# Six-axis robot arm for machine tending and handling

**Who needs it and why**
- Small and mid-size workshops want one arm to load machines, stack parts and carry light tools.
- A specialist maker sells it through dealers. Their fitters install and repair it on site with ordinary tools.
- It is a middle-priced product. Cost matters, but not ahead of uptime.
- Volume: 500 a year.

**What it must do**
- Carry 10 kg at 1550 mm, measured from the vertical axis to the wrist centre. The load's centre may lie 100 mm ahead of the tool face.
- Turn at least 145° each way at the base, 150° in forearm roll, 100° in wrist tilt and 300° at the tool.
- Reach 130°/s at base and shoulder, 190°/s at elbow and forearm, and 220°/s at the wrist.
- Repeat a position within ±0.1 mm.

**What it must fit**
- Floor: four M16 anchors on a 275 mm square.
- Tool face: ISO 9409-1-50-4-M6.
- Base with its sockets: at most 400 × 550 mm, mating plugs excluded.
- Mass: at most 180 kg, without the separate control cabinet.
- Supply: three-phase 400 V through the cabinet.
- Threaded mounting points near the elbow for the user's valves or feeder.

**Safety and surroundings**
- Every axis holds its load when power fails.
- If control fails, base, shoulder and elbow are stopped at full speed with full load, as ISO 10218-1 asks. Parts may be replaced afterwards.
- Indoor use, with dust, oil mist and coolant splashes.

**Service**
- Cable sets can be changed on site, with the arm anchored and no gearbox opened.

## Design

**1. The stretched arm sets the drives**

The worst static case is the arm level and straight, with the load's centre 100 mm off the tool face. The tool face is 135 mm from the wrist's tilt axis.

- Wrist tilt (J5): 10 × 9.81 × 0.235 = 23 N m from the load, about 25 with the hand's own weight.
- Elbow (J3): the load gives 10 × 9.81 × 0.99 = 97 N m. With the links I estimate 194.
- Shoulder (J2): the load gives 10 × 9.81 × 1.616 = 159 N m. With the links I estimate just over 480.

The link masses are still to be weighed.

**2. Reach split between two links**

The shoulder sits 170 mm ahead of the vertical axis and 480 mm up. The lower arm is 625 mm long; 620 would leave the reach 4.5 mm short. The forearm line runs 175 mm above the elbow axis and 735 mm forward, so elbow to wrist is √(175² + 735²) = 755.5 mm. Total: 170 + 625 + 755.5 = 1550.5 mm.

**3. The elbow motor rides on the elbow**

A parallel link could keep the elbow drive down at the shoulder. That motor and reducer weigh 3.7 + 4.4 = 8.1 kg and cost the shoulder 8.1 × 9.81 × 0.625 = 50 N m. The shoulder is rated at 690 N m, so it can afford this, and the link with its bearings disappears.

**4. A one-sided lower arm, closed in section**

A forked arm would need a second shoulder bearing on the side where the J2 motor lies. The reducer's own output bearings are to carry a one-sided arm instead; the tilting moments on the J1, J2 and J3 reducers have still to be worked out against the maker's limits. Swinging the base twists that arm, so it is a closed box of about 110 × 49 mm with 7.5 mm walls, thinned to 5 mm at two flutes. At 690 N m the shear there is 690,000 / (2 × 4,100 × 5) = 17 MPa. At J1's peak of 1,960 N m it is 48, and the casting's fatigue life at that is not yet worked out.

**5. One reducer size for base and shoulder**

Both use a 1.5 kW motor and a size 80 cycloidal reducer of 121 to 1, with the same pinion and seal. A hollow base reducer would give cables a straight path, but needs an offset motor and a second reducer type. I put the motor on the axis and lead the cables round it.

| Axis | Motor × ratio, before losses | Reducer limit | Rated | Needed at rest |
|---|---|---|---|---|
| J1 | 7.2 × 121 = 871 N m | 784 | 690 | acceleration only |
| J2 | 871 | 784 | 690 | about 480 |
| J3 | 3.18 × 101 = 321 | 245 | 245 | about 194 |
| J4 | 1.27 × 78.4 = 100 | 130 | 70 | about 25, wrist bent square |
| J5 | 0.64 × 100 = 64 | 28 | 28 | about 25 |
| J6 | 0.32 × 50 = 16 | 25 | 11 | depends on the tool |

The J4 unit also carries the forearm on crossed rollers. With the load at the tool face I estimate 122 N m of tilting moment at rest and 505 at the shoulder's peak torque, against 650 allowed. The 100 mm offset adds about 10 N m at rest.

**6. Wrist motors behind the tilt axis**

Motors at the elbow would need concentric shafts through the forearm. In the fork they weigh 1.2 and 0.65 kg, and add only about 11 N m at the elbow (1.2 × 9.81 × 0.603 + 0.65 × 9.81 × 0.549).

A belt in the near cheek drives a flat strain-wave unit on the tilt axis. A belt in the far cheek drives a mitre pair and a second strain-wave unit for the tool. A J6 motor inside the tilting body would save the mitre gears, but its leads would then flex through every tilt. The price of my choice is that tilting J5 turns J6 slightly, which the controller must cancel.

**7. Stops that are spent once**

Estimated overrun energy, without the motor rotors, is 237 J at J1, 182 at J2 and 118 at J3.

- J1: a tapered mild steel bar on the base bends about 15 mm at about 19 kN, 19,000 × 0.015 = 285 J. That counts on the steel hardening: at its least yield of 225 MPa the root bends at 225 × (20 × 25² / 4) / 50 = 14.1 kN and takes only 211 J. A buffer on each side takes slow contact.
- J2: two one-shot dampers, 300 J each over 14 mm.
- J3: two lighter ones, 160 J each.
- J4: a lug cast under the elbow's nose meets one on the forearm's collar. At three times its rated torque the motor presses them with 3 × 100 / 0.070 = 4.3 kN. That bends the elbow's lug at 4,300 × 27 / (17 × 24² / 6) = 71 MPa, under half of the 165 or so at which the casting yields.

The J1 stop acts at ±167.5°, beyond a working range of ±165°. The J4 stop acts at about ±162°, beyond ±160°. J5 and J6 have controller limits only.

**8. Cables that roll, then twist**

Motor leads lie loose in two 22 mm spring guards, filled about half. Each makes a rolling loop round the J1 reducer, at about eight diameters of the thickest lead. Slots of 88 × 32 mm in the turret floor pass a motor's plug, so a harness goes in complete. The four wrist leads part at plugs in the elbow, then run through the hollow J4 unit inside a sleeve of 24 mm bore. Their 520 mm of free length takes a twist of 180°; the J4 stop allows about 162°.

**9. Materials and processes at 500 a year**

- Base, turret and swing hub: ductile iron, sand-cast. They stay low, and stiffness matters more than mass.
- Lower arm, elbow, forearm tube, fork and the four elbow and wrist covers: aluminium A356, sand-cast. Cored hollow links suit sand, and permanent dies are hard to recover at this volume. Cast faces need draft, and mostly 3 mm of stock where they are machined.
- Tilt body: 6061-T6, milled from the block, because three of its sides are bored seats.
- Tool flange: C45, turned and nickel-plated.
- Lid, panel and motor plates: laser-cut steel.
- Bought: motors with brakes and absolute encoders, reducers, bearings, seals, belts, five of the six pulleys, dampers and connectors.

**10. Order of assembly**

1. Fit the swing stop to the base. Join J1 reducer, swing hub and turret, lower them on and bolt the output from below.
2. Fit the J1 motor from above, then the J2 reducer and motor.
3. Hoist the lower arm onto the J2 output.
4. Build the elbow on the bench and bolt it to the arm.
5. Fit the forearm tube and turn J4 to its zero marks. Build the wrist on the bench, feed its leads through and bolt it on.
6. Feed the main harness in from the base, attached to its panel and tray.
7. Grease, zero the axes, test the brakes and close the covers.

**11. Service**

- The main harness comes out with its panel and tray; no joint is opened.
- The wrist harness needs the wrist taken off the tube. A dowel restores its angle. J4 must stand at its zero marks while the leads are fitted: with the forearm turned more than 18°, they could twist past 180° before the stop acts.
- The J4 belt comes out with its motor.

**12. Check against the brief**

- **10 kg, centre 100 mm off the face:** static torque is inside the ratings of J2 to J5 by estimate, and J6 depends on the tool; load test to come. J5 has the least margin, 25 of 28 N m. The controller must limit elbow acceleration to keep J5 under its 57 N m peak.
- **1550 mm reach:** met, at 1550.5 mm.
- **Angles:** met, with ±165° base, ±160° roll, ±120° tilt and ±360° tool.
- **Speeds:** to be tested. At 130°/s the J1 and J2 motors turn at 130 / 6 × 121 = 2,620 rpm, above the 1,990 that 1.5 kW at 7.2 N m implies. J3 and J5 also run above rated speed. The maker's torque curves must cover these speeds, or the motors or ratios change.
- **±0.1 mm:** to be tested.
- **180 kg:** estimated at 150 to 160 kg; to be weighed.
- **Base size:** met, 340 × 482 mm with sockets.
- **Supply:** met, all six motors are 400 V types, fed from the cabinet through the base's power socket.
- **Anchors and tool face:** met, four 18 mm holes on 275 mm and the ISO pattern.
- **Accessory points:** met, four M6 threads on a 69 × 104 mm pattern above the elbow. The forearm's J4 lug passes about 12 mm above their faces, so whatever reaches more than 75 mm ahead of the front threads needs spacers of at least 15 mm.
- **Holding without power:** to be tested. Every motor has a spring brake; J2 asks about 480 / 121 = 4 N m of its own.
- **Full-speed stops:** missed at J1, not shown at J2 and J3. Rotor energy is not counted, nor the push of a motor still under power. At J1's peak that push adds 1,960 × 0.015 / 0.177 = 166 J, and 237 + 166 is more than the bar takes. All three axes' stops must be recalculated with both, strengthened where they fall short, then tested. The elbow housing must be inspected after a crash because it may yield locally.
- **Dust and splashes:** missed at the turret and base, to be tested elsewhere. Elbow and wrist covers have gaskets. The turret lid has none and leaves a slit of 1 to 2 mm along each side and 5 mm behind the J1 motor. The turret's cable space must be sealed there, at the openings in its front wall, and at the 3 mm gap between base and turret, which reaches it through the floor slots and also opens to the socket contacts and battery board in the base, before it is tested and released. Still to be worked out are a seal that lets the turret turn on the base, a lid that closes round the J1 motor, and closures round the leads in the front wall. The model doesn't have these seals yet.
- **Cable change:** met, no gearbox is opened.
- **Ordinary tools:** open. The screws take hexagon keys of 2 to 8 mm, but the wrist has pressed bearings; the tools for each repair must be listed.
- **Cost:** not costed; castings and drives must be priced before release.

One more risk: without a hard stop on J4, a control fault there could overtwist the wrist leads, which carry 400 V and the wrist's earth, and leave the wrist live to the touch. The lugs between elbow and forearm stop J4 beyond the 150° asked but short of the 180° that the leads take. Their strength is worked out for the motor's push, not for the blow at full speed with full load. No arm may ship until they have held that blow in a test.

design.py (build123d, millimetres) builds the pieces and their assembly, and ends with product, the parts list, where each made piece names the folder of its shop programs. Its other words: bodies: what moves as one, the first standing still; joins: how the copies of a body hold; joints: a tree, each at 0 in the pose drawn; couples: gears, screws, belts and cables; cables: drawn only; order: each copy with the way it comes from, and how far; show: about six seconds of the product at work; stands: false if it is held, hung or bolted down; mounted: what a wall, door or bench holds; yearly: how many are made in a year; spec: the ratings, loads, sizes and flows of such a product; drives: what moves each axis; tools: tool points with their payload. Part 1 of 5:

FILE: design.py
"""Six-axis industrial arm, 10 kg at 1550 mm. It points to -x; the shoulder motor lies toward -y."""

import math
from functools import cache
from typing import NamedTuple

from build123d import *


# ---- Axes
J2_X, J2_Z = -170, 480
ARM = 625  # J2 to J3
RISE = 175  # J3 up to the forearm's line
FOREARM = 735  # J3 to J5, along that line
HAND = 135  # J5 to the flange's face
J3_Z = J2_Z + ARM
J4_Z = J3_Z + RISE
J5_X = J2_X - FOREARM
PAYLOAD = 10

# ---- Shop standards
STOCK = 3  # on cast faces that are machined
DRAFT = 1.5
FOOT_R = 5  # blends a cast lug or bar into its wall
LEAD_IN = 0.5  # at the mouth of each seat
FIT, WIDE_FIT = 0.04, 0.1  # a pilot is so much under its bore; a wide one between two made pieces
PRESS, ALLOY_PRESS, SLIDE = 0.01, 0.03, 0.015  # a bearing's turning ring is tight (k5 on steel, P7 in aluminium), its standing ring slides (H7, g6)
MARK_W, MARK_PIN = 4, 6  # zero marks: two facing grooves take a gauge blade, two holes in line a gauge pin
PITCH = {3: 0.5, 4: 0.7, 5: 0.8, 6: 1, 8: 1.25, 10: 1.5}
TAP_DRILL = {3: 2.5, 4: 3.3, 5: 4.2, 6: 5, 8: 6.8, 10: 8.5}
CLEARANCE = {3: 3.4, 4: 4.5, 5: 5.5, 6: 6.6, 8: 9, 10: 11}
CAP_HEAD = {3: (5.5, 2.5), 4: (7, 3), 5: (8.5, 4), 6: (10, 5), 8: (13, 6), 10: (16, 8)}  # ISO 4762: head, key
WASHER = {4: (4.3, 9, 0.8), 8: (8.4, 16, 1.6), 10: (10.5, 20, 2)}  # ISO 7089: bore, outside, thickness
SHEET, THICK_SHEET, STEEL_PLATE = 1.9, 3.04, 4.76
BEND_R = 3  # inside the bends of thick sheet
BEND_OUT = BEND_R + THICK_SHEET
GASKET_T, GASKET_SET = 1, 0.85  # as cut, as squeezed


class Servo(NamedTuple):
    """AC servo with brake and absolute encoder. Its face lies on z = 0, the shaft points up, the sockets to +x."""

    name: str
    frame: int
    pilot: int
    pilot_h: float
    pcd: int
    screw: int
    flange: int
    ends: tuple  # of stator, brake and encoder, behind the face
    encoder_d: int
    shaft_d: int
    shaft_l: int
    socket: tuple  # across, high, behind the face: the power and brake socket
    grams: int


SERVO_130 = Servo("AC servo motor 130 frame, 1.5 kW 400 V 5.4 A, 7.2 N m", 130, 110, 4, 145, 8, 14, (141, 156, 210), 88, 22, 55, (38, 48, 95), 9000)
SERVO_80 = Servo("AC servo motor 80 frame, 1 kW 400 V 3.3 A, 3.18 N m", 80, 70, 3, 90, 5, 8, (98, 124, 150), 76, 19, 35, (18, 13, 62), 3700)
SERVO_60_LONG = Servo("AC servo motor 60 frame, 400 W 400 V 1.5 A, 1.27 N m", 60, 50, 3, 70, 4, 7, (72, 98, 118), 58, 14, 27, (16, 8, 56), 1600)
SERVO_60 = Servo("AC servo motor 60 frame, 200 W 400 V 0.8 A, 0.64 N m", 60, 50, 3, 70, 4, 7, (54, 80, 100), 58, 11, 26, (14, 8, 30), 1200)
SERVO_40 = Servo("AC servo motor 40 frame, 100 W 400 V 0.5 A, 0.32 N m", 40, 30, 2.5, 46, 3, 5, (50, 77, 96), 38, 8, 25, (11, 7, 22), 650)


class Cycloid(NamedTuple):
    """Two-stage cycloidal reducer. The case's seat lies on z = 0, the output looks up, the pinion comes from below."""

    name: str
    od: int
    flange: int
    body: int
    sunk: int  # of the body, below the seat
    case_end: int
    out_z: int
    out_d: int
    pcd: int
    screw: int
    out_pcd: int
    out_n: int
    out_screw: int
    crank_teeth: int
    crank_d: int
    gear_z: int  # underside of the crank gears
    pins: int
    grams: int


CYCLOID_80 = Cycloid("cycloidal reducer size 80, 121 to 1, 784 N m", 190, 26, 156, 22, 40, 44, 138, 172, 8, 108, 12, 10, 54, 22, 4, 40, 9300)
CYCLOID_25 = Cycloid("cycloidal reducer size 25, 101 to 1, 245 N m", 145, 20, 116, 18, 30, 34, 100, 130, 6, 78, 8, 8, 36, 13, -4, 50, 4400)
PINION_TEETH, MODULE, GEAR_W, BACKLASH = 18, 1, 10, 0.06
PINION_TIP, PINION_FACE = 35, 12  # beyond the motor's shaft; length of its teeth
KEY_W, KEY_L, KEY_Z, KEY_SUNK, KEYWAY_H, KEYWAY_END = 6, 20, 18, 3.5, 2.8, 29  # DIN 6885 on shafts of 19 and 22
RELIEF_W, RELIEF_H = 3, 3  # grooves in the pinions' bores: wide, deep
SEAL_W = 7
SEAL_130, SEAL_80 = (40, 62), (30, 47)  # DIN 3760 lip seals on the pinions' hubs
GEARCASE_80, GEARCASE_25 = 74, 62  # from the motor's face to the reducer's seat
ORING_CORD, ORING_GROOVE = 3, (4.2, 2.3)
PILOT_DEPTH = 3  # by which a reducer's output enters its link


class Unit(NamedTuple):
    """Coaxial reducer with its own output bearing. The flange's underside lies on z = 0, the output looks up."""

    name: str
    ratio: int
    od: int
    flange: int
    pcd: int
    screw: int
    body: int
    depth: float
    case_end: int
    out_z: int
    out_d: int
    out_pcd: int
    out_n: int
    out_screw: int
    races: tuple  # z of each row of crossed rollers
    in_d: int
    in_end: float  # below the flange
    bore: int
    grams: int


UNIT_SCREWS = 12
# The forearm with its load tilts the J4 bearing by 122 N m at rest, and by 505 with J2 at its peak torque; the unit allows 650, and 1300 for a moment.
UNIT_4 = Unit("cycloidal bearing reducer, hollow-shaft unit 120, 49 to 1, 130 N m, tilting moment 650 N m", 49, 120, 9, 110, 4, 100, 27.5, 19, 23, 82, 68, 12, 5, (11, -15), 42, 33.5, 29, 3000)
UNIT_5 = Unit("strain wave reducer, flat unit 20 with input shaft, 100 to 1, 28 N m", 100, 95, 8, 84, 3, 74, 5, 18, 23, 62, 46, 8, 4, (11,), 12, 24.5, 0, 950)
UNIT_6 = Unit("strain wave reducer, unit 20 with input shaft, 50 to 1, 25 N m", 50, 95, 8, 84, 3, 74, 25.5, 18, 22, 62, 46, 8, 4, (11,), 12, 64, 0, 1350)
UNIT_4_IN_PCD = 35.5


class Belt(NamedTuple):
    """An HTD belt, 9 wide, and the teeth of its two pulleys."""

    pitch: int
    teeth: int
    driven: int
    driver: int

    def radius(self, teeth):
        return teeth * self.pitch / (2 * math.pi)

    @property
    def centres(self):
        big, small = self.radius(self.driven), self.radius(self.driver)
        run = self.pitch * self.teeth - math.pi * (big + small)
        return round((run + math.sqrt(run**2 - 8 * (big - small) ** 2)) / 4, 2)


BELT_4, BELT_5, BELT_6 = Belt(5, 50, 32, 20), Belt(3, 118, 30, 30), Belt(3, 144, 20, 20)
BELT_W, PULLEY_FACE, PULLEY_RIM, PULLEY_HUB = 9, 11, 1, 6
HTD = {3: (0.38, 1.3, 2, 0.85), 5: (0.57, 2.2, 3.1, 1.15)}  # pitch line over the tips, groove's depth and width, belt's back
HTD_GROOVE = (1.6, 6, 0.45)  # of a 5M pulley: radius of its floor, flare of its flanks, radius at the tips
SET_SCREW = (4, 4)
HUB_KEYS = {8: (2, 1.2, 1), 11: (4, 2.5, 1.8), 12: (4, 2.5, 1.8), 14: (5, 3, 2.3)}  # DIN 6885, by shaft: wide, deep in the shaft, deep in the hub
PULLEY_KEY, BEVEL_KEY = (16, 10), (10, 21.5)  # long; its middle from the shaft's end, or from the gears' apex
BELT_TRAVEL = 4  # of a motor in its slots
PULLEY_SCREW_Z, BEVEL_SCREW_Z = -PULLEY_FACE / 2 - PULLEY_RIM - PULLEY_HUB / 2, 23
BEVEL_MODULE, BEVEL_TEETH, BEVEL_FACE, BEVEL_BACK, BEVEL_HUB = 1.5, 20, 6, 28, 26
GEAR_SHIM, SPACER_D = (12, 18, 0.5), 16  # DIN 988, chosen in tenths to set the mesh


class PClip(NamedTuple):
    """A rubber-lined steel band round a bundle of cables."""

    d: int
    wide: int
    thick: float
    liner: float
    hole: float
    reach: float  # from the bundle to the screw
    run: float  # of the rubber along the lower leg
    arc: int  # and round the loop

    @property
    def height(self):
        return self.d / 2 + self.liner + self.thick

    @property
    def legs(self):
        return 2 * self.thick + 0.2


LOOM_D, BUNDLE_D = 22, 17  # a steel spring guard of 1.2 wire, with a bore of 19.6, and the bundle of leads that lies loose in it
SHOULDER, ARM_LOOM = 1, -1  # each loom's side of the base
LOOMS = {  # each lead, by what it feeds and whether it is an encoder's: its diameter, and where it lies in the bundle at the loom's far end
    SHOULDER: {("J1", False): (8, 4.4, 0), ("J2", False): (8, -4.4, 0), ("J1", True): (5, 0, 5.9), ("J2", True): (5, 0, -5.9), ("Turret", False): (3, -4.3, -5.5)},
    ARM_LOOM: {("J3", False): (6.5, 1.7, -4.9), ("J4", False): (5, 5.9, 0.8), ("J5", False): (5, 1, 1.8), ("J6", False): (5, -3.7, 0),
               ("J3", True): (4, -3.6, -5.4), ("J4", True): (4, 4.2, 5), ("J5", True): (4, 0.4, 6.4), ("J6", True): (4, -3.5, 5.4),
               ("Arm", False): (3, 6.2, -3.2), ("Entry", False): (3, -6.2, 3.2), ("Elbow", False): (3, -6.2, -3.1)}}
HARNESS_CLIP, BUNDLE_CLIP = PClip(LOOM_D, 15, 1, 1.8, 6.4, 19, 8.8, 300), PClip(BUNDLE_D, 15, 1, 1.8, 6.4, 16.5, 7.6, 295)  # on a guard; on the bare leads
LEAD_CLIP = PClip(12, 12, 0.8, 1.5, 5.3, 13.5, 5.9, 289)  # on the wrist's four leads
POWER_PLUG, ENCODER_PLUG = (13, 9, 34), (9, 7, 25)  # panel-mounted plugs of the wrist's leads, mated: wide, thick, long
PLUG_TAIL, PLUG_EAR, PLUG_BARB, PLUG_LATCH, PLUG_PLAY = 10, 1.5, 0.6, (3.5, 2.5), 0.2  # behind the sheet; their snap ears stand out so far; latch: wide, high
SWING_BUFFER = (20, 15, 6, 6)  # polyurethane: across, high, its stud's thread and length
DAMPER, DAMPER_PROUD = (22, 37, 6, 6), 15  # one-shot crash damper, sized like a buffer; it stands so far out of its pocket
BUFFER = (20, 25, 6, 6)  # a lighter one, which stands free on the elbow's lug as the buffer of J3
EARTH_BAR, EARTH_BAR_SCREWS, EARTH_WAYS = (28, 42, 22), 52, (14, 5.2)  # push-in distribution block: wide, long, high; between its screws; between its ways
BOARD_SPACER, SPACER_FLATS = (3, 8, 4), 5.5  # hexagon standoffs: thread, length, thread's depth

# ---- Base
PLATE, PLATE_T, PLATE_R = 340, 28, 15
ANCHOR_PITCH, ANCHOR_D = 275, 18
DATUM_W, DATUM_DEPTH = 90, 4
DATUM_OVER = 1  # the datum's cut runs out so far over the plate, through the drum's fillet
DRUM_R, DRUM_TOP, DRUM_WALL = 163, 176, 9
FLOOR_Z = 16  # underside of the floor and the box
BOX_X, BOX_BACK, BOX_TOP, BOX_NECK, BOX_WALL = 210, 280, 160, 176, 8
WINDOW, PANEL, PANEL_Z = (280, 96), (322, 126), 88
PEDESTAL_Z, PEDESTAL_R, PEDESTAL_T = 64, 77, 22
J1_FILL = (53, 3)  # grease port toward the connector box: height, and degrees by which it rises
SWING_STOP, SWING_STOP_X, SWING_STOP_Z, SWING_STOP_SCREWS = (50, 25, 20), 227, 159, (13, 31)  # the root of a steel bar, between two cheeks on the box's roof
SWING_NOSE, STOP_CHEEKS, STOP_ROOM = (26, 14, 64), (56, 15), 92  # its free end: long, wide, ahead of the root; wide, high; wide enough for the bent bar
SWING_STEP = (14, 2)  # on the nose, where the turret's cast skirt passes over it: long, deep
SWING_BUFFER_AT, SWING_END, STOP_BOSS = (177, 169), 167.5, 16  # x and z; J1 where the turret's lug meets it; metal under the bar
SOCKET_Y, SOCKET_CUT, SOCKET_SCREWS = (-60, 0), (35, 60), (32, 83)  # bulkhead housings, size 10 B
BOARD, BOARD_T, BOARD_Y, BOARD_SCREWS = (100, 70), 1.6, 89, (90, 60)
BOARD_PLUG, EARTH_BAR_Y, PANEL_EARTH, BASE_EARTH = (22, 22), -106, (-129, -20), (120, -20)
CELL_X, CELL_Y, CELL_PEGS, CELL_PEG_D = -26, (-19, 1), [(2.75, 6), (49.23, -6)], 2.64  # holders for two AA cells
DRAIN_D, DRAIN_PCD = 8, 236
TRAY, TRAY_NECK, TRAY_Z = (140, 132), (78, 56), 41  # holds the looms, and comes out with the panel: long, wide; wide, long; underside
TRAY_FLANGE, TRAY_EAR, TRAY_SCREWS = 15, (18, 24), (60, 17)  # high, under the signal socket; wide, high; apart, high
TRAY_LOOM_Y, TRAY_CLIPS = 50, (129, 86)  # the clips on guard and bare leads, ahead of the panel

# ---- Turret
J1_SEAT = PEDESTAL_Z + CYCLOID_80.out_z
J1_MOTOR = J1_SEAT + GEARCASE_80
TURRET_Z, TURRET_FLOOR, TURRET_WALL = 179, 197, 8
HUB_PILOT, HUB_FLANGE, HUB_FLANGE_T, HUB_PCD = 196, 236, 14, 216
CASE_GRIP = 51  # under the heads of the screws into a size 80 case
SKIRT_R, WAIST_R, WAIST_Z = 174, 168, (200, 224)
BOWL_TOP, BOWL_FRONT, BOWL_SIDE = 420, 240, 140
RIM_X, RIM_Z, RIM_SLOPE, LOW_RIM = -33, 265, 34, 365
TUB_X, TUB_R, TUB_SIDE, TUB_TOP = 46, 217, 160, 284
TUB_BAND = (58, 150, 13, 3)  # under the lid, on each side: x from, to; high, proud
MOTOR_GAP = 70  # the tub's front wall ends so far from the middle
LID_BOSSES = [(56, -138), (56, 138), (158, -141), (158, 141)]
EAR = (-137, -90, 178, 218, 238)  # x from, to; reach; z from, to
PAD_X, PAD_Y, PAD_Z, PAD_SIZE, PAD_HOLES = 45, -183, 234, (26, 78), 52
SWING_LUG = (-186, -165.5, 44, 163, 258)  # x from, to; wide; z from, to
RING_R, RING_FACE, J2_SEAT = 97, -30, 30
J2_MOTOR = J2_SEAT - GEARCASE_80
MOTOR_PAD, SLOT_W, SLOT_ARC = 138, 15, 22.5
STOP_LUGS = [(-98, 137, -30), (72, 132, 29.5)]  # J2 where a damper meets the lug, its tip from the axis, and its far side
J2_MARK, J3_MARK = (103, 125), (84, 105)  # holes for the gauge pin: radius, degrees back from the top
LOOM_R, LOOM_WAY, LOOM_WAY_TURN, FLOOR_CLIP_TURN = 134, (88, 32), 46, 21  # the looms rise through slots that pass a motor's plug, and are clipped on the floor; degrees from the back
SUMP_DRAINS, SUMP_DRAIN_Z = (90, 120), 186.5  # from the well round the J1 motor, out through the skirt
MOTOR_ORING, FACE_GROOVE = (116, 2), (2.7, 1.5)  # under the J1 motor's flange
CABLE_WAYS = [(-108, 220, 48, 44), (100, 262, 38, 30)]  # through the tub's front wall: y, z, wide, high
SHOULDER_WAY_CLIP, ARM_WAY_CLIP, TURRET_EARTH = (34, -107, TURRET_FLOOR), (4, 100, 248), (-30, -140)  # under the leads of J1 and J2, and under the arm's loom
J1_VENT, J2_VENT, J3_VENT_Y = (72, 78.75), (45, -3), 8  # second grease ports: radius and angle; angle and y; y

# ---- Lower arm: height above J2, half its width, inner side, outer side
ARM_ROWS = [(25, 86, 61, 100), (70, 81, 59, 99), (120, 75, 53, 98), (170, 68, 48, 96), (225, 61, 43, 92), (280, 56, 41, 90),
            (340, 55, 41, 90), (405, 55, 41, 90), (475, 57, 45, 95), (525, 63, 55, 101), (570, 68, 63, 104), (610, 70, 65, 106)]
ARM_PARTING, ARM_WALL, ARM_EDGE = 74, 7.5, (16, 11)
SHOULDER_HUB, ELBOW_HUB = (95, 58, 102), (76, 62, 108)  # radius, inner face, outer face
HUB_WEB, HUB_DIMPLE = 16, (40, 5, 1)  # a dimple round each grease port: across, deep inside, deep outside
FLUTE_X, FLUTE = 14, (20, 2.5)
CLAMP_BOX, CLAMP_Z, CLAMP_Y = (72, 116), 318, 144
CLAMP_WALL, CLAMP_SEAT, CLAMP_HOLES, ARM_EARTH_X = 6, 102, (54, 44), 21
ARM_PAD_X, ARM_PAD_Y, ARM_PAD_Z, ARM_PAD_L = 44, 40, 332, 72
CORE_HOLES, CORE_CAP, CORE_RIM = [(180, 99), (455, 97)], (32, 8, 1.5), 52  # z and face of each; DIN 443 cap: across, high, wall
CORE_CAP_PRESS = 0.1  # on its diameter
ARM_LUG, ARM_LUG_Z, ARM_LUG_Y, BLOCK_T = (36, 50), 129, 1, 39
STOP_SCREW_UP, DAMPER_DROP, DAMPER_OUT = 11, 9, 16  # from the block's middle, and from its seat
BACK_DAMPER_Y = 21  # in the lug itself
TONGUE, LUG_RIB, LUG_RIB_PITCH = (18, 6), 8, 28  # the block's tongue takes the blow
J3_END, HORN, HORN_Y = 88, (112, 14), (69, 99)  # J3 where its upper buffer meets the horn; the horn's reach and tip
CLIP_Z = (76, 562)  # of the harness clips on the hubs
MARK_PAD = (6, 12)  # the gauge pins' bosses, to each side of the parting

# ---- Elbow, from J3
J3_SEAT = 40
J3_MOTOR = J3_SEAT - GEARCASE_25
BARREL_R, BARREL_END, ELBOW_WALL = 78, -107, 7
NOSE_R, NOSE_X, ELBOW_BACK, ELBOW_SIDE, ELBOW_STEP = 66, -195, -16, 65.5, 78
BLEND = (102, 54)  # from the back, and on over so many degrees
NECK = [(-181, RISE), (-181, 112), (-112, 46), (-66, -14)]
SIDE_PAD, SIDE_PAD_X, SIDE_PAD_Z, SIDE_PAD_Y = (86, 88), -89, 165, 78
BAR_X, BAR_TOP, BAR, BAR_HOLES = (-122, -53), 246, (16, 120), 104
CAP = [(BARREL_R, 0), (77.5, 6), (69.5, 48), (59.5, 63), (40, 71)]  # radius, height
CAP_LEAN = (0, 0, 10, 50, 90)  # of its wall there
CAP_PCD, COVER_WALL, COVER_SEAT, NICHE, CAP_NICHE = 141, 4.5, 4, 10, 18
REAR_COVER_H, REAR_COVER_BOTTOM = 24, 80
J4_SEAT, J4_MOTOR, J4_BELT, J4_PULLEY_W = -177, -119, -139.5, 13
J4_PLATE, J4_PLATE_SCREWS, J4_LEDGE_UP = (100, 58), (84, 22), 5
ENTRY_PLATE, ENTRY_WINDOW, ENTRY_SCREWS = (80, 80), (56, 58), (66, 66)
GLAND, GLAND_THREAD, GLAND_NUT = (32, 36, 28, 44), 12, 4.5  # thread, across flats, radius of its bend, reach of its mouth
GLAND_BORE, GLAND_SEAL, GLAND_SPREAD = 24, (27, 10), 1.3  # its rubber insert: across, long; the leads lie so much further apart in it
GLAND_SPOT, GLAND_TURN = (-4, -7), -105  # its mouth looks toward J3, past the plate's screw
ELBOW_EARTH, ENTRY_EARTH = (-110, 152), (18, 20)
BRACKET_X, BRACKET_TOP, BRACKET, BRACKET_TONGUE = -86, 224, (98, 31), (64, 42)  # holds the wrist's plugs over the J4 motor: wide, high; long, wide
BRACKET_SCREWS, BRACKET_BOSS, BRACKET_CLIP = (86, 24), (16, 22, 12), 55  # apart, under its top; long, wide, high; its clip, behind the plugs
WRIST_PLUG_Y, WRIST_PLUG_DROP = {("J5", False): 10.5, ("J6", False): -10.5, ("J5", True): 29, ("J6", True): -29}, 18  # power and encoder
ELBOW_LUG, ELBOW_LUG_Y, ELBOW_BUFFER_Y = (-124, -81, 109), (38, 100), 83  # x from, to, and top
ELBOW_BUFFERS = [(-108, 75, -77), (ELBOW_LUG[1], 95, 0)]  # on that lug: x, z, and the way each looks
ROLL_STOP = (-216, -152, 88, 105, 24)  # lug under the nose that stops J4: x from, to; z from, to; wide

# ---- Forearm tube, forward from its collar's rim: radius, distance
COLLAR_X = NOSE_X - 1
TUBE_L, COLLAR_L, TUBE_FLANGE, TUBE_FLANGE_R = 294, 36, 20, 53
TUBE = [(NOSE_R, COLLAR_L + 1), (49, 94), (45, 136), (39, 206), (39, 217), (51, TUBE_L - TUBE_FLANGE - 1)]
TUBE_BORE = [(42, 90), (38.5, 136), (32.5, 206), (31, 230)]
TUBE_PCD, SCALLOP_R, SPOT_CUTTER = (110, 91), 70, 50
ROLL_D, ROLL_FACE, TUBE_SPIGOT = 122, 18, (72, 4)
SLEEVE, SLEEVE_COLLAR = (27, 24, 92), (31, 2)
GROMMET, GROMMET_SLIT, GROMMET_Z = (64, 12, 6), 1, 290  # outside as cut, hole, thickness
DOWEL = (5, 16)  # clocks the wrist on the tube
ROLL_LUG = (20, 26, 17, 82)  # on the collar, meets the elbow's J4 stop at 162 degrees to each side: wide, long, its middle, reach

# ---- Wrist, from J5
NECK_X = J2_X + COLLAR_X - TUBE_L - J5_X
FORK_NOSE, FORK_H, FORK_NOSE_R, FORK_KNEE, FORK_BACK, FORK_BACK_H = -55, 55, 38, 122, 216, 44
FORK_GAP, CROTCH, FORK_WALL = 47, 93, 6
NEAR, FAR = -1, 1
SEAM = {NEAR: (80, 7), FAR: (58, 0)}  # the covers' faces: from the middle at J5, and how they close in toward the back
SPINE = [(104, 100, 108, 20), (150, 104, 109, 28), (195, 102, 104, 40), (NECK_X - 19, 99, 99, 48)]  # into the neck: x, wide, high, corner
TOP_PANEL = (160, 72, 60, 56)  # middle, long, wide, height
MARK = (8, 16, 13, 57)  # zero mark: middle, long, wide, height
TILT_MARK, TILT_CHAMFER, TILT_PORTS = (24, 51), 4, [(-8, 12), (-40, 0)]  # its mate's flat: wide, height; grease ports: x and y, underneath
CROWN = {NEAR: [(-60, 4, 9), (-15, 6, 17), (45, 9, 25), (115, 8, 29), (170, 4, 25), (222, -1, 11)],  # each cover over its face: x, at its edges, in its middle
         FAR: [(-60, 3, 10), (-15, 9, 25), (45, 14, 30), (115, 4, 27), (180, -4, 24), (222, -6, 17)]}
FACET, CREASE = ((150, 22, 21.5), (0.08, 0.5, 1)), (-24, 2)  # of the near cover: point and normal of the one above; z of the crease below, and how far its edge drops
COVER_SCREWS = [(x, side * z) for x, z in ((-39, 39), (54, 49), (118, 49), (192, 40.5)) for side in (1, -1)]
J5_SEAT, J6_SEAT_Y, J6_MOTOR_Y, J5_BELT, J6_BELT = -57, 55, 47, -77, 66
J5_PLATE, J5_PLATE_SCREWS, J6_PLATE, J6_PLATE_SCREWS = (62, 84), (40, 72), (42, 68), (28, 56)
TILT_W, TILT_R, TILT_FRONT, TILT_EDGE, TILT_BORE, TILT_WALL = 90, 53, -77, 10, 58, 10
TRUNNION_BEARING, TILT_BALL, SHAFT_BEARING = (50, 65, 7), 4, (12, 28, 8)  # 6810 and 6001
TRUNNION_PILOT, TRUNNION_FLANGE, TRUNNION_PCD = 66, (87, 4), 77
TRUNNION_END, TRUNNION_BORE, SHAFT_BEARING_Y, CROSS_START = 31, 24, (33, 47), 13
CIRCLIP, CIRCLIP_GROOVE = (29.4, 1.2), 1.3  # DIN 472 for a bore of 28
FORK_EARTH = (68, 27)
FLANGE_D, FLANGE_T, FLANGE_RECESS, FLANGE_PCD = 63, 12, (31.5, 6), 50  # ISO 9409-1-50-4-M6
FLANGE_BASE, FLANGE_NECK, FLANGE_BORE = (70, 9), 36, 20

UP, DOWN = (Align.CENTER, Align.CENTER, Align.MIN), (Align.CENTER, Align.CENTER, Align.MAX)


# ---- Faces, holes and seats: the pieces, their screws and their programs all take them from here
def facing(way, x=0, y=0, z=0):
    """The face through a point that looks along way, seen from outside with z up."""
    normal, right = {"+X": ((1, 0, 0), (0, 1, 0)), "-X": ((-1, 0, 0), (0, -1, 0)), "+Y": ((0, 1, 0), (-1, 0, 0)),
                     "-Y": ((0, -1, 0), (1, 0, 0)), "+Z": ((0, 0, 1), (1, 0, 0)), "-Z": ((0, 0, -1), (1, 0, 0))}[way]
    return Plane((x, y, z), right, normal)


def polar(radius, degrees):
    return radius * math.cos(math.radians(degrees)), radius * math.sin(math.radians(degrees))


def circle_of(pcd, count, start=0):
    return [polar(pcd / 2, start + k * 360 / count) for k in range(count)]


def corners(wide, high):
    return [(u * wide / 2, v * high / 2) for u, v in ((1, 1), (-1, 1), (-1, -1), (1, -1))]


def turned(outline):
    """The solid about z of an outline (radius, height)."""
    return Solid.revolve(Face(Wire.make_polygon([(r, 0, z) for r, z in outline])), 360, Axis.Z)


class Holes(NamedTuple):
    """Holes into a face, so deep at full diameter. thread: size, pitch, depth; sink: a counterbore."""

    face: Plane
    spots: list
    d: float
    depth: float
    thread: tuple = None
    sink: tuple = None
    through: bool = False
    reamed: bool = False

    def places(self, lift=0):
        return [self.face.location * Pos(u, v, lift) for u, v in self.spots]

    def tools(self):
        wide, deep = (self.thread[0], self.thread[2]) if self.thread else self.sink or (self.d, self.depth)
        point = 0 if self.through else self.d / 2 * math.tan(math.radians(20))
        step = [(wide / 2, -deep), (self.d / 2, -deep)] if deep < self.depth else []
        tool = turned([(0, 0), (wide / 2, 0), *step, ((self.d if step else wide) / 2, -self.depth), (0, -self.depth - point)])
        return [place * tool for place in self.places()]


class Seat(NamedTuple):
    """A stepped bore into a face, each step (diameter, depth from the face) with a lead-in."""

    face: Plane
    steps: list
    lead: float = LEAD_IN

    def tools(self):
        outline, top = [(0, 0)], 0
        for d, depth in self.steps:
            outline += [(d / 2 + self.lead, -top), (d / 2, -top - self.lead)] if self.lead else [(d / 2, -top)]
            outline, top = outline + [(d / 2, -depth)], depth
        return [self.face.location * turned(outline + [(0, -top)])]


class Pocket(NamedTuple):
    """What is milled off over a face: wide, high, corner radius, up to that height."""

    face: Plane
    wide: float
    high: float
    radius: float
    height: float

    def tools(self):
        flat = Face.make_rect(self.wide, self.high)
        flat = Face(Wire.make_circle(self.radius)) if self.wide == self.high == 2 * self.radius else flat.fillet_2d(self.radius, flat.vertices()) if self.radius else flat
        return [self.face.location * Solid.extrude(flat, (0, 0, self.height))]


class Groove(NamedTuple):
    """A slot with round ends over its floor, along that face's x."""

    face: Plane
    long: float
    wide: float
    height: float

    def tools(self):
        with BuildSketch() as slot:
            SlotOverall(self.long, self.wide)
        return [self.face.location * Solid.extrude(slot.face(), (0, 0, self.height))]


def keyseat(shaft_d, z, long):
    """On the +y side of a shaft that runs along z."""
    wide, deep, _ = HUB_KEYS[shaft_d]
    return Groove(Plane((0, shaft_d / 2 - deep, z), (0, 0, 1), (0, 1, 0)), long, wide, deep)


def zero_groove(face, radius, degrees, long, deep):
    """A radial groove in a face round an axis."""
    return Groove(Plane(face.location * Rot(0, 0, degrees) * Pos(radius, 0, -deep)), long, MARK_W, deep)


def spot_face(face, d, height):
    return Pocket(face, d, d, d / 2, height)


def tapped(face, spots, m, depth, through=False, pitch=None):
    drill = m - pitch if pitch else TAP_DRILL[m]
    pitch = pitch or PITCH[m]
    return Holes(face, spots, drill, depth if through else depth + 3 * pitch, (m, pitch, depth), through=through)


def clear(face, spots, m, depth, sink=None):
    return Holes(face, spots, CLEARANCE[m], depth, sink=sink, through=True)


def machine(features):
    """Cuts holes, seats and pockets from the piece that is being built."""
    for feature in features:
        add(feature.tools(), mode=Mode.SUBTRACT)


def both_ways(sketch, face, ahead, behind, draft=DRAFT):
    """An outline on a parting plane, drawn out to both sides with draft."""
    flat = face.location * sketch.faces()[0]
    return Solid.extrude_taper(flat, face.z_dir * ahead, draft) + Solid.extrude_taper(-flat, face.z_dir * -behind, draft)


def roof(z, way, reach):
    """What lies beyond a cast face across z, which has draft to both sides of y = 0."""
    eaves = z - way * reach * math.tan(math.radians(DRAFT))
    gable = rounded([(-reach, eaves), (0, z), (reach, eaves), (reach, z + way * reach), (-reach, z + way * reach)], [0] * 5)
    return Solid.extrude(Plane.YZ.offset(-2 * reach).location * gable, (4 * reach, 0, 0))


def rounded(points, radii):
    """A polygon with a radius at each corner."""
    left_turn = sum(a[0] * b[1] - a[1] * b[0] for a, b in zip(points, points[1:] + points[:1])) > 0
    with BuildSketch() as outline:
        Polygon(*(points if left_turn else points[::-1]), align=None)
        for point, radius in zip(points, radii):
            if radius:
                fillet(outline.vertices().sort_by_distance((*point, 0))[0], radius)
    return outline.face()


def mirrored(points):
    return [*points, *[(u, -v) for u, v in points[::-1] if v]]


# ---- Base
GREASE_PORT = dict(m=10, pitch=1, through=True)  # for a DIN 906 plug
CLIP_SPOT = (HARNESS_CLIP.reach, 0)


def long_port(face, depth):
    """Tapped at its mouth only. Each gearcase has two ports within reach: air and old grease leave by one while it is filled by the other."""
    return Holes(face, [(0, 0)], GREASE_PORT["m"] - GREASE_PORT["pitch"], depth, (GREASE_PORT["m"], GREASE_PORT["pitch"], 12))


def earth_point(at, toward, normal):
    """The thread for an earth lug, which points along toward; paint is kept off round it."""
    return tapped(Plane(at, toward, normal), [(0, 0)], 4, 8)


PANEL_SCREWS = [(u, v * (PANEL[1] / 2 - 8)) for u in (-150, -50, 50, 150) for v in (1, -1)]
J1_OUT = circle_of(CYCLOID_80.out_pcd, CYCLOID_80.out_n, 15)
BASE = dict(
    foot=Pocket(facing("-Z"), PLATE + 10, PLATE + 10, 0, STOCK),
    bolt_face=spot_face(facing("-Z", z=PEDESTAL_Z - PEDESTAL_T), 128, STOCK),
    port=tapped(facing("-Z", z=PEDESTAL_Z - PEDESTAL_T), [(0, 0)], depth=PEDESTAL_T, **GREASE_PORT),
    fill=long_port(Plane(Pos(0, 0, J1_FILL[0]) * Rot(0, 90 - J1_FILL[1], 0)).offset(PEDESTAL_R + 3), PEDESTAL_R + 1),
    rim=Pocket(facing("+Z", x=20, z=DRUM_TOP), 2 * DRUM_R + 50, 2 * DRUM_R + 10, 0, STOCK),
    pedestal=spot_face(facing("+Z", z=PEDESTAL_Z + PILOT_DEPTH), 2 * PEDESTAL_R + 8, STOCK),
    pilot=Seat(facing("+Z", z=PEDESTAL_Z + PILOT_DEPTH), [(CYCLOID_80.out_d, PILOT_DEPTH)]),
    bolts=clear(facing("-Z", z=PEDESTAL_Z - PEDESTAL_T), J1_OUT, CYCLOID_80.out_screw, PEDESTAL_T),
    drains=Holes(facing("-Z", z=FLOOR_Z), circle_of(DRAIN_PCD, 4, 45), DRAIN_D, PLATE_T + 1 - FLOOR_Z, through=True),
    stop_room=Pocket(facing("+Z", x=SWING_STOP_X - SWING_NOSE[2] / 2 - 1, z=BOX_TOP - 3), SWING_NOSE[2] - 2, STOP_ROOM, 5, 4),
    stop_slot=Pocket(facing("+Z", x=SWING_STOP_X + SWING_STOP[0] / 2, z=SWING_STOP_Z), SWING_STOP[0] + 20, SWING_STOP[1], 7, STOP_CHEEKS[1] + 1),
    stop=tapped(facing("+Z", x=SWING_STOP_X, z=SWING_STOP_Z), [(u, 0) for u in SWING_STOP_SCREWS], 8, STOP_BOSS, through=True),
    mark=zero_groove(facing("+Z", z=DRUM_TOP), DRUM_R - 6, 90, 20, 3),
    earth=earth_point((*BASE_EARTH, PLATE_T), (1, 0, 0), (0, 0, 1)),
    anchors=Holes(facing("-Z"), corners(ANCHOR_PITCH, ANCHOR_PITCH), ANCHOR_D, PLATE_T, through=True),
    **{f"datum_{k}": Pocket(Plane((*polar(PLATE / 2 + 10 - DATUM_DEPTH, 90 * k), PLATE_T + DATUM_OVER), (*polar(1, 90 * k), 0), (0, 0, -1)), 20, DATUM_W, 7, PLATE_T + DATUM_OVER + 1) for k in (2, 3)},
    back=Pocket(facing("+X", x=BOX_BACK, z=PANEL_Z), PLATE + 10, BOX_TOP + 10, 0, 2 * STOCK),
    panel=tapped(facing("+X", x=BOX_BACK, z=PANEL_Z), PANEL_SCREWS, 5, 8),
)


def box_outline(inset):
    neck, side, front, back = BOX_NECK / 2 - inset, PLATE / 2 - 0.5 - inset, BOX_X + inset, BOX_BACK + (2 * STOCK - 1 if not inset else -14)
    root = [(100, neck), (120, neck)] if inset else [(100, neck + 36), (DRUM_R - 21, neck)]  # outside, the neck blends into the drum
    radii = [*((0, 0) if inset else (12, 45)), 14 + inset, 16 - inset, 9]
    return rounded(mirrored([*root, (front, neck), (front, side), (back, side)]), radii + radii[::-1])


@cache
def base_skin():
    parting = facing("+Z", z=FLOOR_Z)
    with BuildPart() as plate:
        add(both_ways(rounded(corners(PLATE, PLATE), [PLATE_R] * 4), parting, PLATE_T - FLOOR_Z, FLOOR_Z + STOCK))
        fillet(plate.edges().group_by(Axis.Z)[-1], 4)
    with BuildPart() as box:
        extrude(parting.location * box_outline(0), BOX_TOP - FLOOR_Z, taper=1)
        fillet(box.edges().group_by(Axis.Z)[-1], 6)
    with BuildPart() as skin:
        add(plate.part)
        with BuildSketch(Plane.XZ) as drum:
            Polygon((0, 20), (DRUM_R + 6.5, 20), (DRUM_R + 6, PLATE_T - 0.5), (DRUM_R + 1, PLATE_T + 0.5), (DRUM_R - 2, DRUM_TOP + STOCK), (0, DRUM_TOP + STOCK), align=None)
            fillet(drum.vertices().sort_by_distance((DRUM_R + 1, PLATE_T, 0))[0], 5)
        revolve(axis=Axis.Z)
        add(box.part)
        with BuildSketch(facing("+Z", x=SWING_STOP_X + SWING_STOP[0] / 2, z=SWING_STOP_Z + STOP_CHEEKS[1])):  # cheeks for the J1 stop
            RectangleRounded(SWING_STOP[0] - 2, STOP_CHEEKS[0], 5)
        extrude(amount=-STOP_CHEEKS[1] - 3, taper=-5)
        with BuildSketch(parting):  # web between plate and box
            with Locations(((PLATE / 2 + BOX_X) / 2, 0)):
                Rectangle(BOX_X - PLATE / 2 + 50, PLATE - 3)
        extrude(amount=PLATE_T - FLOOR_Z - 0.5, taper=DRAFT)
        with BuildSketch(Plane.XZ) as hollow:  # under the floor and the pedestal
            top = PEDESTAL_Z - PEDESTAL_T - STOCK
            Polygon((0, -STOCK), (DRUM_R - 10, -STOCK), (DRUM_R - 12, FLOOR_Z), (72, FLOOR_Z), (68, top), (0, top), align=None)
            fillet([v for v in hollow.vertices() if v.X > 1 and v.Y > 1], 3)
        revolve(axis=Axis.Z, mode=Mode.SUBTRACT)
    return skin.part


@cache
def base_room():
    inner, top = DRUM_R - DRUM_WALL, PEDESTAL_Z + PILOT_DEPTH + STOCK
    with BuildPart() as room:
        with BuildSketch(Plane.XZ) as drum:
            Polygon((0, top - STOCK), (CYCLOID_80.out_d / 2 - 6, top - STOCK), (CYCLOID_80.out_d / 2 - 3, top), (PEDESTAL_R, top), (PEDESTAL_R + 6, PLATE_T + 1),
                    (inner + 1, PLATE_T + 1), (inner - 1.5, DRUM_TOP + STOCK + 1), (0, DRUM_TOP + STOCK + 1), align=None)
            fillet(drum.vertices().group_by(Axis.Y)[0], 6)
        revolve(axis=Axis.Z)
        with BuildPart(mode=Mode.PRIVATE) as box:
            extrude(Pos(0, 0, PLATE_T) * box_outline(BOX_WALL), BOX_TOP - BOX_WALL - PLATE_T, taper=1)
            fillet([e for k in (0, -1) for e in box.edges().group_by(Axis.Z)[k] if e.center().X > 101], 4)
        add(box.part)
        with BuildSketch(Plane.XY.offset(SWING_STOP_Z - STOP_BOSS)):  # boss under the J1 stop
            with Locations((SWING_STOP_X + SWING_STOP[0] / 2, 0)):
                RectangleRounded(SWING_STOP[0], SWING_STOP[1], 8)
        extrude(amount=STOP_BOSS - 5, taper=-10, mode=Mode.SUBTRACT)
        with BuildSketch(facing("+X", x=BOX_BACK - 20, z=PANEL_Z)):
            RectangleRounded(*WINDOW, 10)
        extrude(amount=20 + 2 * STOCK)
    return room.part


def make_base():
    with BuildPart() as base:
        add(base_skin())
        add(base_room(), mode=Mode.SUBTRACT)
        machine(BASE.values())
    return base.part


# ---- Turret
def gearcase_bore(motor, seal):
    """From the motor's face: its pilot, the lip seal and the seal's shoulder."""
    return [(motor.pilot, motor.pilot_h + 2), (seal[1], motor.pilot_h + 3 + SEAL_W), (seal[0] + 10, 22)]


def motor_screws(motor):
    return circle_of(motor.pcd, 4, 45)


CASE_SCREWS = [polar(CYCLOID_80.pcd / 2, 90 * k + turn) for k in range(4) for turn in (-SLOT_ARC, 0, SLOT_ARC)]
J2_MOTOR_FACE, J2_SEAT_FACE = facing("-Y", J2_X, J2_MOTOR, J2_Z), facing("+Y", J2_X, J2_SEAT, J2_Z)
SLOT_FLOOR = facing("-Y", J2_X, J2_SEAT - CASE_GRIP, J2_Z)


def mark_spot(mark):
    """Of a gauge pin's hole, as seen from -y."""
    return polar(mark[0], 90 - mark[1])


def mark_hole(mark, way, x, y, z, depth):
    u, v = mark_spot(mark)
    return Holes(facing(way, x + u, y, z + v), [(0, 0)], MARK_PIN, depth, reamed=True, through=way == "-Y")


def mark_pad(mark):
    """The outline of the boss round that hole."""
    with BuildSketch() as pad:
        with Locations(Location(mark_spot(mark), 90 - mark[1]) * Pos(-MARK_PIN, 0)):
            SlotCenterToCenter(2 * MARK_PIN, 2.4 * MARK_PIN)
    return pad.face()


def swing_face(side):
    """Milled on the foot of the turret's lug, square to the buffer that it meets."""
    wide, end = 20, SWING_NOSE[1] / 2 + SWING_BUFFER[1]
    return Pocket(Plane(Rot(0, 0, side * SWING_END) * facing("-Z", SWING_BUFFER_AT[0] + 1, side * (end - wide / 2), TURRET_Z + 2).location), 2 * wide, wide, 5, TURRET_Z + 3 - SWING_LUG[3])


TURRET = dict(
    underside=spot_face(facing("-Z", z=TURRET_Z), 2 * DRUM_R - 10, 2 * STOCK + 1),
    hub_pilot=Seat(facing("-Z", z=TURRET_Z), [(HUB_PILOT, TURRET_FLOOR - TURRET_Z + 1)]),
    hub=tapped(facing("-Z", z=TURRET_Z), circle_of(HUB_PCD, 12, 15), 8, TURRET_FLOOR - TURRET_Z, through=True),
    **{f"loom_way_{k}": Groove(Plane(Rot(0, 0, side * LOOM_WAY_TURN) * Plane((LOOM_R, 0, TURRET_FLOOR + 1), (0, 1, 0), (0, 0, -1)).location), *LOOM_WAY, TURRET_FLOOR - TURRET_Z + 1) for k, side in enumerate((-1, 1))},
    **{f"swing_face_{k}": swing_face(side) for k, side in enumerate((-1, 1))},
    **{f"drain_{k}": Holes(Plane(Rot(0, 0, turn) * facing("+X", x=SKIRT_R, z=SUMP_DRAIN_Z).location), [(0, 0)], DRAIN_D, SKIRT_R - HUB_PILOT / 2 + 1, through=True) for k, turn in enumerate(SUMP_DRAINS)},
    j1_mark=zero_groove(facing("-Z", z=TURRET_Z), SKIRT_R - 10, -90, 28, 4),
    j2_mark=mark_hole(J2_MARK, "+Y", J2_X, J2_SEAT - 2, J2_Z, 14),
    lid_face=Pocket(facing("+Z", x=130, z=TUB_TOP), 190, 2 * TUB_SIDE + 10, 0, STOCK),
    lid=tapped(facing("+Z", z=TUB_TOP), LID_BOSSES, 5, 11),
    ring=spot_face(J2_SEAT_FACE, 2 * RING_R + 4, STOCK),
    case=Seat(J2_SEAT_FACE, [(CYCLOID_80.body, CYCLOID_80.sunk + 1)], 1),
    pad=spot_face(J2_MOTOR_FACE, 2 * RING_R - 8, STOCK),
    motor_pilot=Seat(J2_MOTOR_FACE, gearcase_bore(SERVO_130, SEAL_130)),
    motor=tapped(J2_MOTOR_FACE, motor_screws(SERVO_130), SERVO_130.screw, 19),
    case_screws=clear(SLOT_FLOOR, CASE_SCREWS, CYCLOID_80.screw, CASE_GRIP),
    side_pads=Pocket(facing("-Y", y=PAD_Y, z=PAD_Z), 2 * PAD_X + 40, PAD_SIZE[1] + 10, 0, STOCK),
    side_holes=tapped(facing("-Y", y=PAD_Y, z=PAD_Z), corners(2 * PAD_X, PAD_HOLES), 8, 14),
    vent=long_port(Plane(Pos(J2_X, J2_VENT[1], J2_Z) * Rot(0, J2_VENT[0], 0)).offset(RING_R), 40),
    floor_clips=tapped(facing("+Z", z=TURRET_FLOOR), [polar(LOOM_R - HARNESS_CLIP.reach, side * FLOOR_CLIP_TURN) for side in (-1, 1)], 5, 10),
    shoulder_clip=tapped(Plane(SHOULDER_WAY_CLIP, (0, -1, 0), (0, 0, 1)), [(BUNDLE_CLIP.reach, 0)], 5, 10),
    arm_clip=tapped(Plane(ARM_WAY_CLIP, (0, 1, 0), (0, 0, 1)), [CLIP_SPOT], 5, 10),
    earth=earth_point((*TURRET_EARTH, TURRET_FLOOR), (1, 0, 0), (0, 0, 1)),
)


def bowl(inset):
    """The turret's front, which leans forward under the shoulder."""
    with BuildPart() as lean:
        with BuildSketch(Plane.XY.offset(WAIST_Z[1])):
            Ellipse(WAIST_R - inset, WAIST_R - inset)
        with BuildSketch(Plane.XY.offset(BOWL_TOP)):
            with Locations(((WAIST_R - BOWL_FRONT) / 2, 0)):
                Ellipse((BOWL_FRONT + WAIST_R) / 2 - inset, BOWL_SIDE - inset)
        loft(ruled=True)
    return lean.part


def tub(inset, low, high):
    """The turret's flared back, in which the harness branches."""
    flare = (TUB_R - WAIST_R) / (TUB_TOP - WAIST_Z[0])
    radius = lambda z: WAIST_R + flare * (z - WAIST_Z[0]) - inset * math.hypot(1, flare)
    with BuildPart() as back:
        with Locations((0, 0, low)):
            Cone(radius(low), radius(high), high - low, align=UP)
        side, front = TUB_SIDE - inset, TUB_X + inset
        extrude(Pos(0, 0, low) * rounded(mirrored([(front, side), (2 * TUB_R, side)]), [14 - inset, 0, 0, 14 - inset]), high - low, mode=Mode.INTERSECT)
    return back.part


def stop_lug(angle, reach, y):
    """A lug on the shoulder ring, with its face where a damper of the arm arrives."""
    way, half = math.copysign(1, angle), ARM_LUG[0] / 2 + DAMPER_PROUD - 0.4 + (y > 0) / 2
    outline = rounded([(way * half, RING_R - 13), (way * half, reach), (way * (half + 10), reach), (way * (half + 34), RING_R - 32)], [0, 2, 5, 0])
    flat = facing("-Y", J2_X, 0, J2_Z).location * Rot(0, 0, -angle) * outline
    return Solid.extrude_taper(-flat if y > 0 else flat, (0, y, 0), DRAFT)

@cache
def turret_skin():
    parting = facing("-Y")
    with BuildPart() as front:
        add(bowl(0))
        slope = math.tan(math.radians(RIM_SLOPE))
        with BuildSketch(Plane.XZ):
            Polygon((TUB_X + 6, RIM_Z), (RIM_X, RIM_Z), (-300, RIM_Z + (RIM_X + 300) * slope), (-300, 500), (300, 500), (300, WAIST_Z[1] + 20), (TUB_X + 6, WAIST_Z[1] + 20), align=None)
        extrude(amount=200, both=True, mode=Mode.SUBTRACT)
        with Locations((-200, J2_SEAT + STOCK, LOW_RIM)):  # under the arm
            Box(200, 200, 100, align=(Align.CENTER, Align.MIN, Align.MIN), mode=Mode.SUBTRACT)
    with BuildPart() as ring:
        with BuildSketch(Plane.XY):
            Polygon((0, RING_FACE), (RING_R - 0.7, RING_FACE), (RING_R, 0), (RING_R - 0.8, J2_SEAT + STOCK), (0, J2_SEAT + STOCK), align=None)
        revolve(axis=Axis.Y)
        fillet(ring.edges().filter_by(GeomType.CIRCLE).sort_by(Axis.Y)[0], 2)
    with BuildPart() as skin:
        with BuildSketch(Plane.XZ):  # skirt over the base's drum
            Polygon((0, TURRET_Z - 2 * STOCK), (DRUM_R - 13, TURRET_Z - 2), (DRUM_R - 11, TURRET_Z + 0.5), (SKIRT_R, TURRET_Z + 1.5), (SKIRT_R, TURRET_Z + 5),
                    (WAIST_R, WAIST_Z[0]), (WAIST_R, WAIST_Z[1]), (0, WAIST_Z[1]), align=None)
        revolve(axis=Axis.Z)
        add(front.part)
        add(tub(0, WAIST_Z[0] - 6, TUB_TOP + STOCK))
        with Locations(*[(x, y, TUB_TOP + STOCK) for x, y in LID_BOSSES]):
            Cylinder(11, 26, align=DOWN)
        x0, x1, high, proud = TUB_BAND
        for way, side in (("-Y", -1), ("+Y", 1)):
            with BuildSketch(facing(way, (x0 + x1) / 2, side * (TUB_SIDE - TURRET_WALL + 1), TUB_TOP + (STOCK - high) / 2)):
                RectangleRounded(x1 - x0, high + STOCK - 0.5, 3)
            extrude(amount=TURRET_WALL - 1 + proud, taper=DRAFT)
        with Locations((J2_X, 0, J2_Z)):
            add(ring.part)
        with BuildSketch(facing("-Y", J2_X, RING_FACE + 1, J2_Z)):  # motor pad
            RectangleRounded(MOTOR_PAD, MOTOR_PAD, 18)
        extrude(amount=RING_FACE + 1 - J2_MOTOR + STOCK, taper=6)
        add(both_ways(turret_web(), parting, -RING_FACE - 8, J2_SEAT - 4))
        add([stop_lug(*lug) for lug in STOP_LUGS])
        extrude(facing("-Y", J2_X, 0, J2_Z).location * mark_pad(J2_MARK), J2_SEAT - 2, dir=(0, 1, 0), taper=DRAFT)
        x0, x1, wide, z0, z1 = SWING_LUG
        add(both_ways(rounded([(x0, z0), (x1, z0), (x1, z1 - 30), (x1 - 8, z1), (x0, z1)], [3, 2, 0, 0, 3]), parting, wide / 2, wide / 2))
        fillet([e for e in skin.edges(Select.NEW) if e.center().Z > WAIST_Z[0]], FOOT_R)
        x0, x1, reach, z0, z1 = EAR
        for way, y in (("-Y", -80), ("+Y", 80)):  # lifting ears, blended into the waist
            with BuildPart(mode=Mode.PRIVATE) as ear:
                with BuildSketch(facing(way, (x0 + x1) / 2, y, (z0 + z1) / 2)):
                    RectangleRounded(x1 - x0 + 5, z1 - z0 + 5, 7.5)
                extrude(amount=reach - abs(y), taper=DRAFT)
                fillet(ear.faces().sort_by(Axis.Y)[0 if y < 0 else -1].edges(), 4)
                with Locations((0, 0, (z0 + z1) / 2)):
                    Cylinder(WAIST_R - 0.4, z1 - z0 + 4 * FOOT_R)
                fillet(ear.edges(Select.NEW), FOOT_R)
                split(bisect_by=facing("-X", x=x1 + 3 * FOOT_R), keep=Keep.TOP)
            add(ear.part)
        with BuildSketch(facing("-Y", y=-150, z=PAD_Z)):  # pads for fork pockets
            with Locations((-PAD_X, 0), (PAD_X, 0)):
                SlotOverall(PAD_SIZE[1] + 3, PAD_SIZE[0] + 3, rotation=90)
        extrude(amount=-150 - PAD_Y + STOCK, taper=2.5)
    return skin.part


def turret_web():
    """Carries the shoulder ring, from the floor and the front wall."""
    return rounded([(-164, TURRET_FLOOR - 4), (-104, TURRET_FLOOR - 4), (-104, J2_Z - 40), (-229, J2_Z - 40), (-229, 405), (-164, WAIST_Z[1])], [0] * 6)


@cache
def turret_room():
    inner = WAIST_R - TURRET_WALL
    with BuildPart() as back:
        add(tub(TURRET_WALL, TURRET_FLOOR, TUB_TOP + STOCK + 1))
        with Locations(*[(x, y, TUB_TOP + STOCK + 1) for x, y in LID_BOSSES]):
            Cylinder(10.5, 25, align=DOWN, mode=Mode.SUBTRACT)
    with BuildPart() as room:
        add(bowl(TURRET_WALL))
        with Locations((0, 0, TURRET_FLOOR)):
            Cylinder(inner, WAIST_Z[1] - TURRET_FLOOR, align=UP)
        split(bisect_by=facing("-X", x=TUB_X), keep=Keep.TOP)
        add(both_ways(turret_web(), facing("-Y"), -RING_FACE - 8, J2_SEAT - 4), mode=Mode.SUBTRACT)
        with Locations(Location((J2_X, 0, J2_Z), (90, 0, 0))):
            Cylinder(RING_R + 1, 2 * J2_SEAT + 40, mode=Mode.SUBTRACT)
        add(back.part)
        with Locations((TUB_X, 0, TURRET_FLOOR)):  # the J1 motor stands through the tub's front wall
            Box(40, 2 * MOTOR_GAP, TUB_TOP + STOCK + 1 - TURRET_FLOOR, align=UP)
        with BuildSketch(facing("+X", x=TUB_X - 5)):  # cable ways
            for y, z, wide, high in CABLE_WAYS:
                with Locations((y, z)):
                    RectangleRounded(wide, high, 10)
        extrude(amount=TURRET_WALL + 10)
        x, y, z = ARM_WAY_CLIP
        with Locations((x, y + HARNESS_CLIP.reach - 3, z)):  # a boss for its clip
            Cone(12, 10, z - TURRET_FLOOR + 1, align=DOWN, mode=Mode.SUBTRACT)
        with Locations((0, 0, TURRET_Z - 2 * STOCK - 1)):
            Cylinder(HUB_PILOT / 2 - STOCK, TURRET_FLOOR - TURRET_Z + 30, align=UP)
    return room.part


def gearcase_room(seat_face, reducer, motor, seal, length):
    """The cored grease room behind a reducer's seat, open to the motor's face."""
    wide, slim, hole = reducer.body / 2 - STOCK, motor.pcd / 2 - 12 if reducer is CYCLOID_80 else reducer.out_d / 2 - 2, seal[0] / 2 + 2
    return seat_face.location * turned([(0, STOCK + 1), (wide + 0.5, STOCK + 1), (wide, 2 - reducer.sunk), (slim, 2 - reducer.sunk), (slim - 1, 25 - length),
                                        (slim - 5, 21 - length), (hole, 21 - length), (hole, -length - STOCK - 1), (0, -length - STOCK - 1)])


def make_turret():
    with BuildPart() as turret:
        add(turret_skin())
        add(turret_room(), mode=Mode.SUBTRACT)
        add(gearcase_room(J2_SEAT_FACE, CYCLOID_80, SERVO_130, SEAL_130, GEARCASE_80), mode=Mode.SUBTRACT)
        with BuildSketch(SLOT_FLOOR):  # the case's screws lie in four curved slots
            for k in range(4):
                SlotArc(Edge.make_circle(CYCLOID_80.pcd / 2, start_angle=90 * k - SLOT_ARC, end_angle=90 * k + SLOT_ARC), SLOT_W)
        extrude(amount=GEARCASE_80 - CASE_GRIP, mode=Mode.SUBTRACT)
        machine(TURRET.values())
    return turret.part


# ---- Lower arm, from J2
def hub_features(name, reducer, seat, hub, z):
    """A hub of the arm takes a reducer's output, and clears its case."""
    radius, inner, outer = hub
    out, web = seat + reducer.out_z, seat + reducer.out_z + HUB_WEB
    return {f"{name}_face": spot_face(facing("-Y", y=inner, z=z), 2 * radius + 6, 10),
            f"{name}_pilot": Seat(facing("-Y", y=inner, z=z), [(reducer.body + 3, out - PILOT_DEPTH - inner), (reducer.out_d, out - inner)]),
            f"{name}_web": spot_face(facing("+Y", y=web, z=z), reducer.out_pcd + WASHER[reducer.out_screw][1] + 2, STOCK),
            f"{name}_bolts": clear(facing("+Y", y=web, z=z), circle_of(reducer.out_pcd, reducer.out_n, 180 / reducer.out_n), reducer.out_screw, HUB_WEB),
            f"{name}_port": tapped(facing("+Y", y=web - HUB_DIMPLE[2], z=z), [(0, 0)], depth=HUB_WEB - sum(HUB_DIMPLE[1:]), **GREASE_PORT)}


def damper_seat(face):
    """A pocket that guides a crash damper as it folds, and the thread in its floor."""
    d, long, m, stud = DAMPER
    return dict(damper_pocket=Seat(face, [(d + 1, long - DAMPER_PROUD)], 0), damper=tapped(face.offset(DAMPER_PROUD - long), [(0, 0)], m, stud + 1))


LUG_FACE, CLAMP_FACE = facing("-Y", y=ARM_LUG_Y, z=ARM_LUG_Z), facing("+Y", y=CLAMP_Y, z=CLAMP_Z)
CLAMP_SCREWS = corners(*CLAMP_HOLES)
LOWER_ARM = dict(
    **hub_features("shoulder", CYCLOID_80, J2_SEAT, SHOULDER_HUB, 0),
    **hub_features("elbow", CYCLOID_25, J3_SEAT, ELBOW_HUB, ARM),
    lug=Pocket(LUG_FACE, ARM_LUG[0] + 8, ARM_LUG[1] + 8, 0, STOCK),
    lug_slot=Groove(Plane(LUG_FACE.offset(-TONGUE[1] - 0.5).location * Rot(0, 0, 90)), ARM_LUG[1] + TONGUE[0] + 6, TONGUE[0], TONGUE[1] + 0.5),
    lug_screw=tapped(LUG_FACE.offset(-TONGUE[1] - 0.5), [(0, STOP_SCREW_UP)], 10, 21),
    **damper_seat(facing("+X", ARM_LUG[0] / 2 + 1, BACK_DAMPER_Y, ARM_LUG_Z - DAMPER_DROP)),
    j2_mark=mark_hole(J2_MARK, "-Y", 0, ARM_PARTING - MARK_PAD[0], 0, sum(MARK_PAD)),
    j3_mark=mark_hole(J3_MARK, "-Y", 0, ARM_PARTING - MARK_PAD[0], ARM, sum(MARK_PAD)),
    **{f"core_hole_{k}": Seat(facing("+Y", y=y, z=z), [(CORE_CAP[0], CORE_CAP[1] + 1)]) for k, (z, y) in enumerate(CORE_HOLES)},
    clamp_face=Pocket(CLAMP_FACE, CLAMP_BOX[0] + 10, CLAMP_BOX[1] + 10, 0, STOCK),
    clamp_screws=tapped(CLAMP_FACE, CLAMP_SCREWS, 5, 10),
    shoulder_clip=tapped(facing("+Y", y=SHOULDER_HUB[2], z=CLIP_Z[0]), [CLIP_SPOT], 5, 10),
    elbow_clip=tapped(facing("+Y", y=ELBOW_HUB[2], z=CLIP_Z[1]), [CLIP_SPOT], 5, 10),
    box_clip=tapped(facing("+Y", y=CLAMP_SEAT, z=CLAMP_Z), [CLIP_SPOT], 5, 10),
    earth=earth_point((ARM_EARTH_X, CLAMP_SEAT, CLAMP_Z), (-0.2, 0, -1), (0, 1, 0)),
)


def arm_section(z, half, inner, outer, inset=0):
    half, inner, outer = half - inset, inner + inset, outer - inset
    lean = math.tan(math.radians(2))
    near, far = half - lean * (ARM_PARTING - inner), half - lean * (outer - ARM_PARTING)
    edge = [min(ARM_EDGE[0], 0.75 * (ARM_PARTING - inner + inset)) - 0.7 * inset, ARM_EDGE[1] - 0.7 * inset]
    points = [(near, inner), (half, ARM_PARTING), (far, outer), (-far, outer), (-half, ARM_PARTING), (-near, inner)]
    return Pos(0, 0, z) * rounded(points, [edge[0], 0, edge[1], edge[1], 0, edge[0]])


def horn():
    """On the back of the elbow's hub, with its face where the upper J3 buffer arrives."""
    face, (reach, tip) = ELBOW_LUG[1] + BUFFER[1] - 1.5, HORN
    return Rot(0, 0, -J3_END) * rounded([(face, 28), (face, reach), (face + tip, reach), (-5, ELBOW_HUB[0] - 4)], [0, 3, 6, 0])


def clamp_box():
    """Stands on the arm's closed wall; the loom passes through its notched ends, and is clipped on the bridge inside."""
    wide, long = CLAMP_BOX
    foot, floor = facing("+Y", y=ARM_ROWS[6][3] - 4, z=CLAMP_Z), facing("+Y", y=ARM_ROWS[6][3] + 1, z=CLAMP_Z)
    with BuildPart() as box:
        with BuildSketch(foot):
            SlotOverall(long + 4, wide + 4, rotation=90)
        extrude(amount=CLAMP_Y + STOCK - foot.origin.Y, taper=DRAFT)
        with BuildSketch(floor) as room:
            SlotOverall(long - 2 * CLAMP_WALL - 3, wide - 2 * CLAMP_WALL - 3, rotation=90)
            with Locations(CLAMP_SCREWS):
                Circle(7.5, mode=Mode.SUBTRACT)
            fillet(room.vertices().filter_by(lambda v: 10 < abs(v.Y) < 34), 3)
        extrude(amount=CLAMP_Y + STOCK + 1 - floor.origin.Y, taper=-DRAFT, mode=Mode.SUBTRACT)
        with BuildSketch(floor.offset(-1)):
            Rectangle(wide - CLAMP_WALL, HARNESS_CLIP.wide + 2)
        extrude(amount=CLAMP_SEAT - floor.origin.Y + 1, taper=3)
        with BuildSketch(facing("+Z", z=CLAMP_Z)):
            half = LOOM_D / 2 + 2
            add(rounded([(half, CLAMP_SEAT + 1), (half + 2, CLAMP_Y + 6), (-half - 2, CLAMP_Y + 6), (-half, CLAMP_SEAT + 1)], [half - 2, 0, 0, half - 2]))
        extrude(amount=long, both=True, mode=Mode.SUBTRACT)
    return box.part
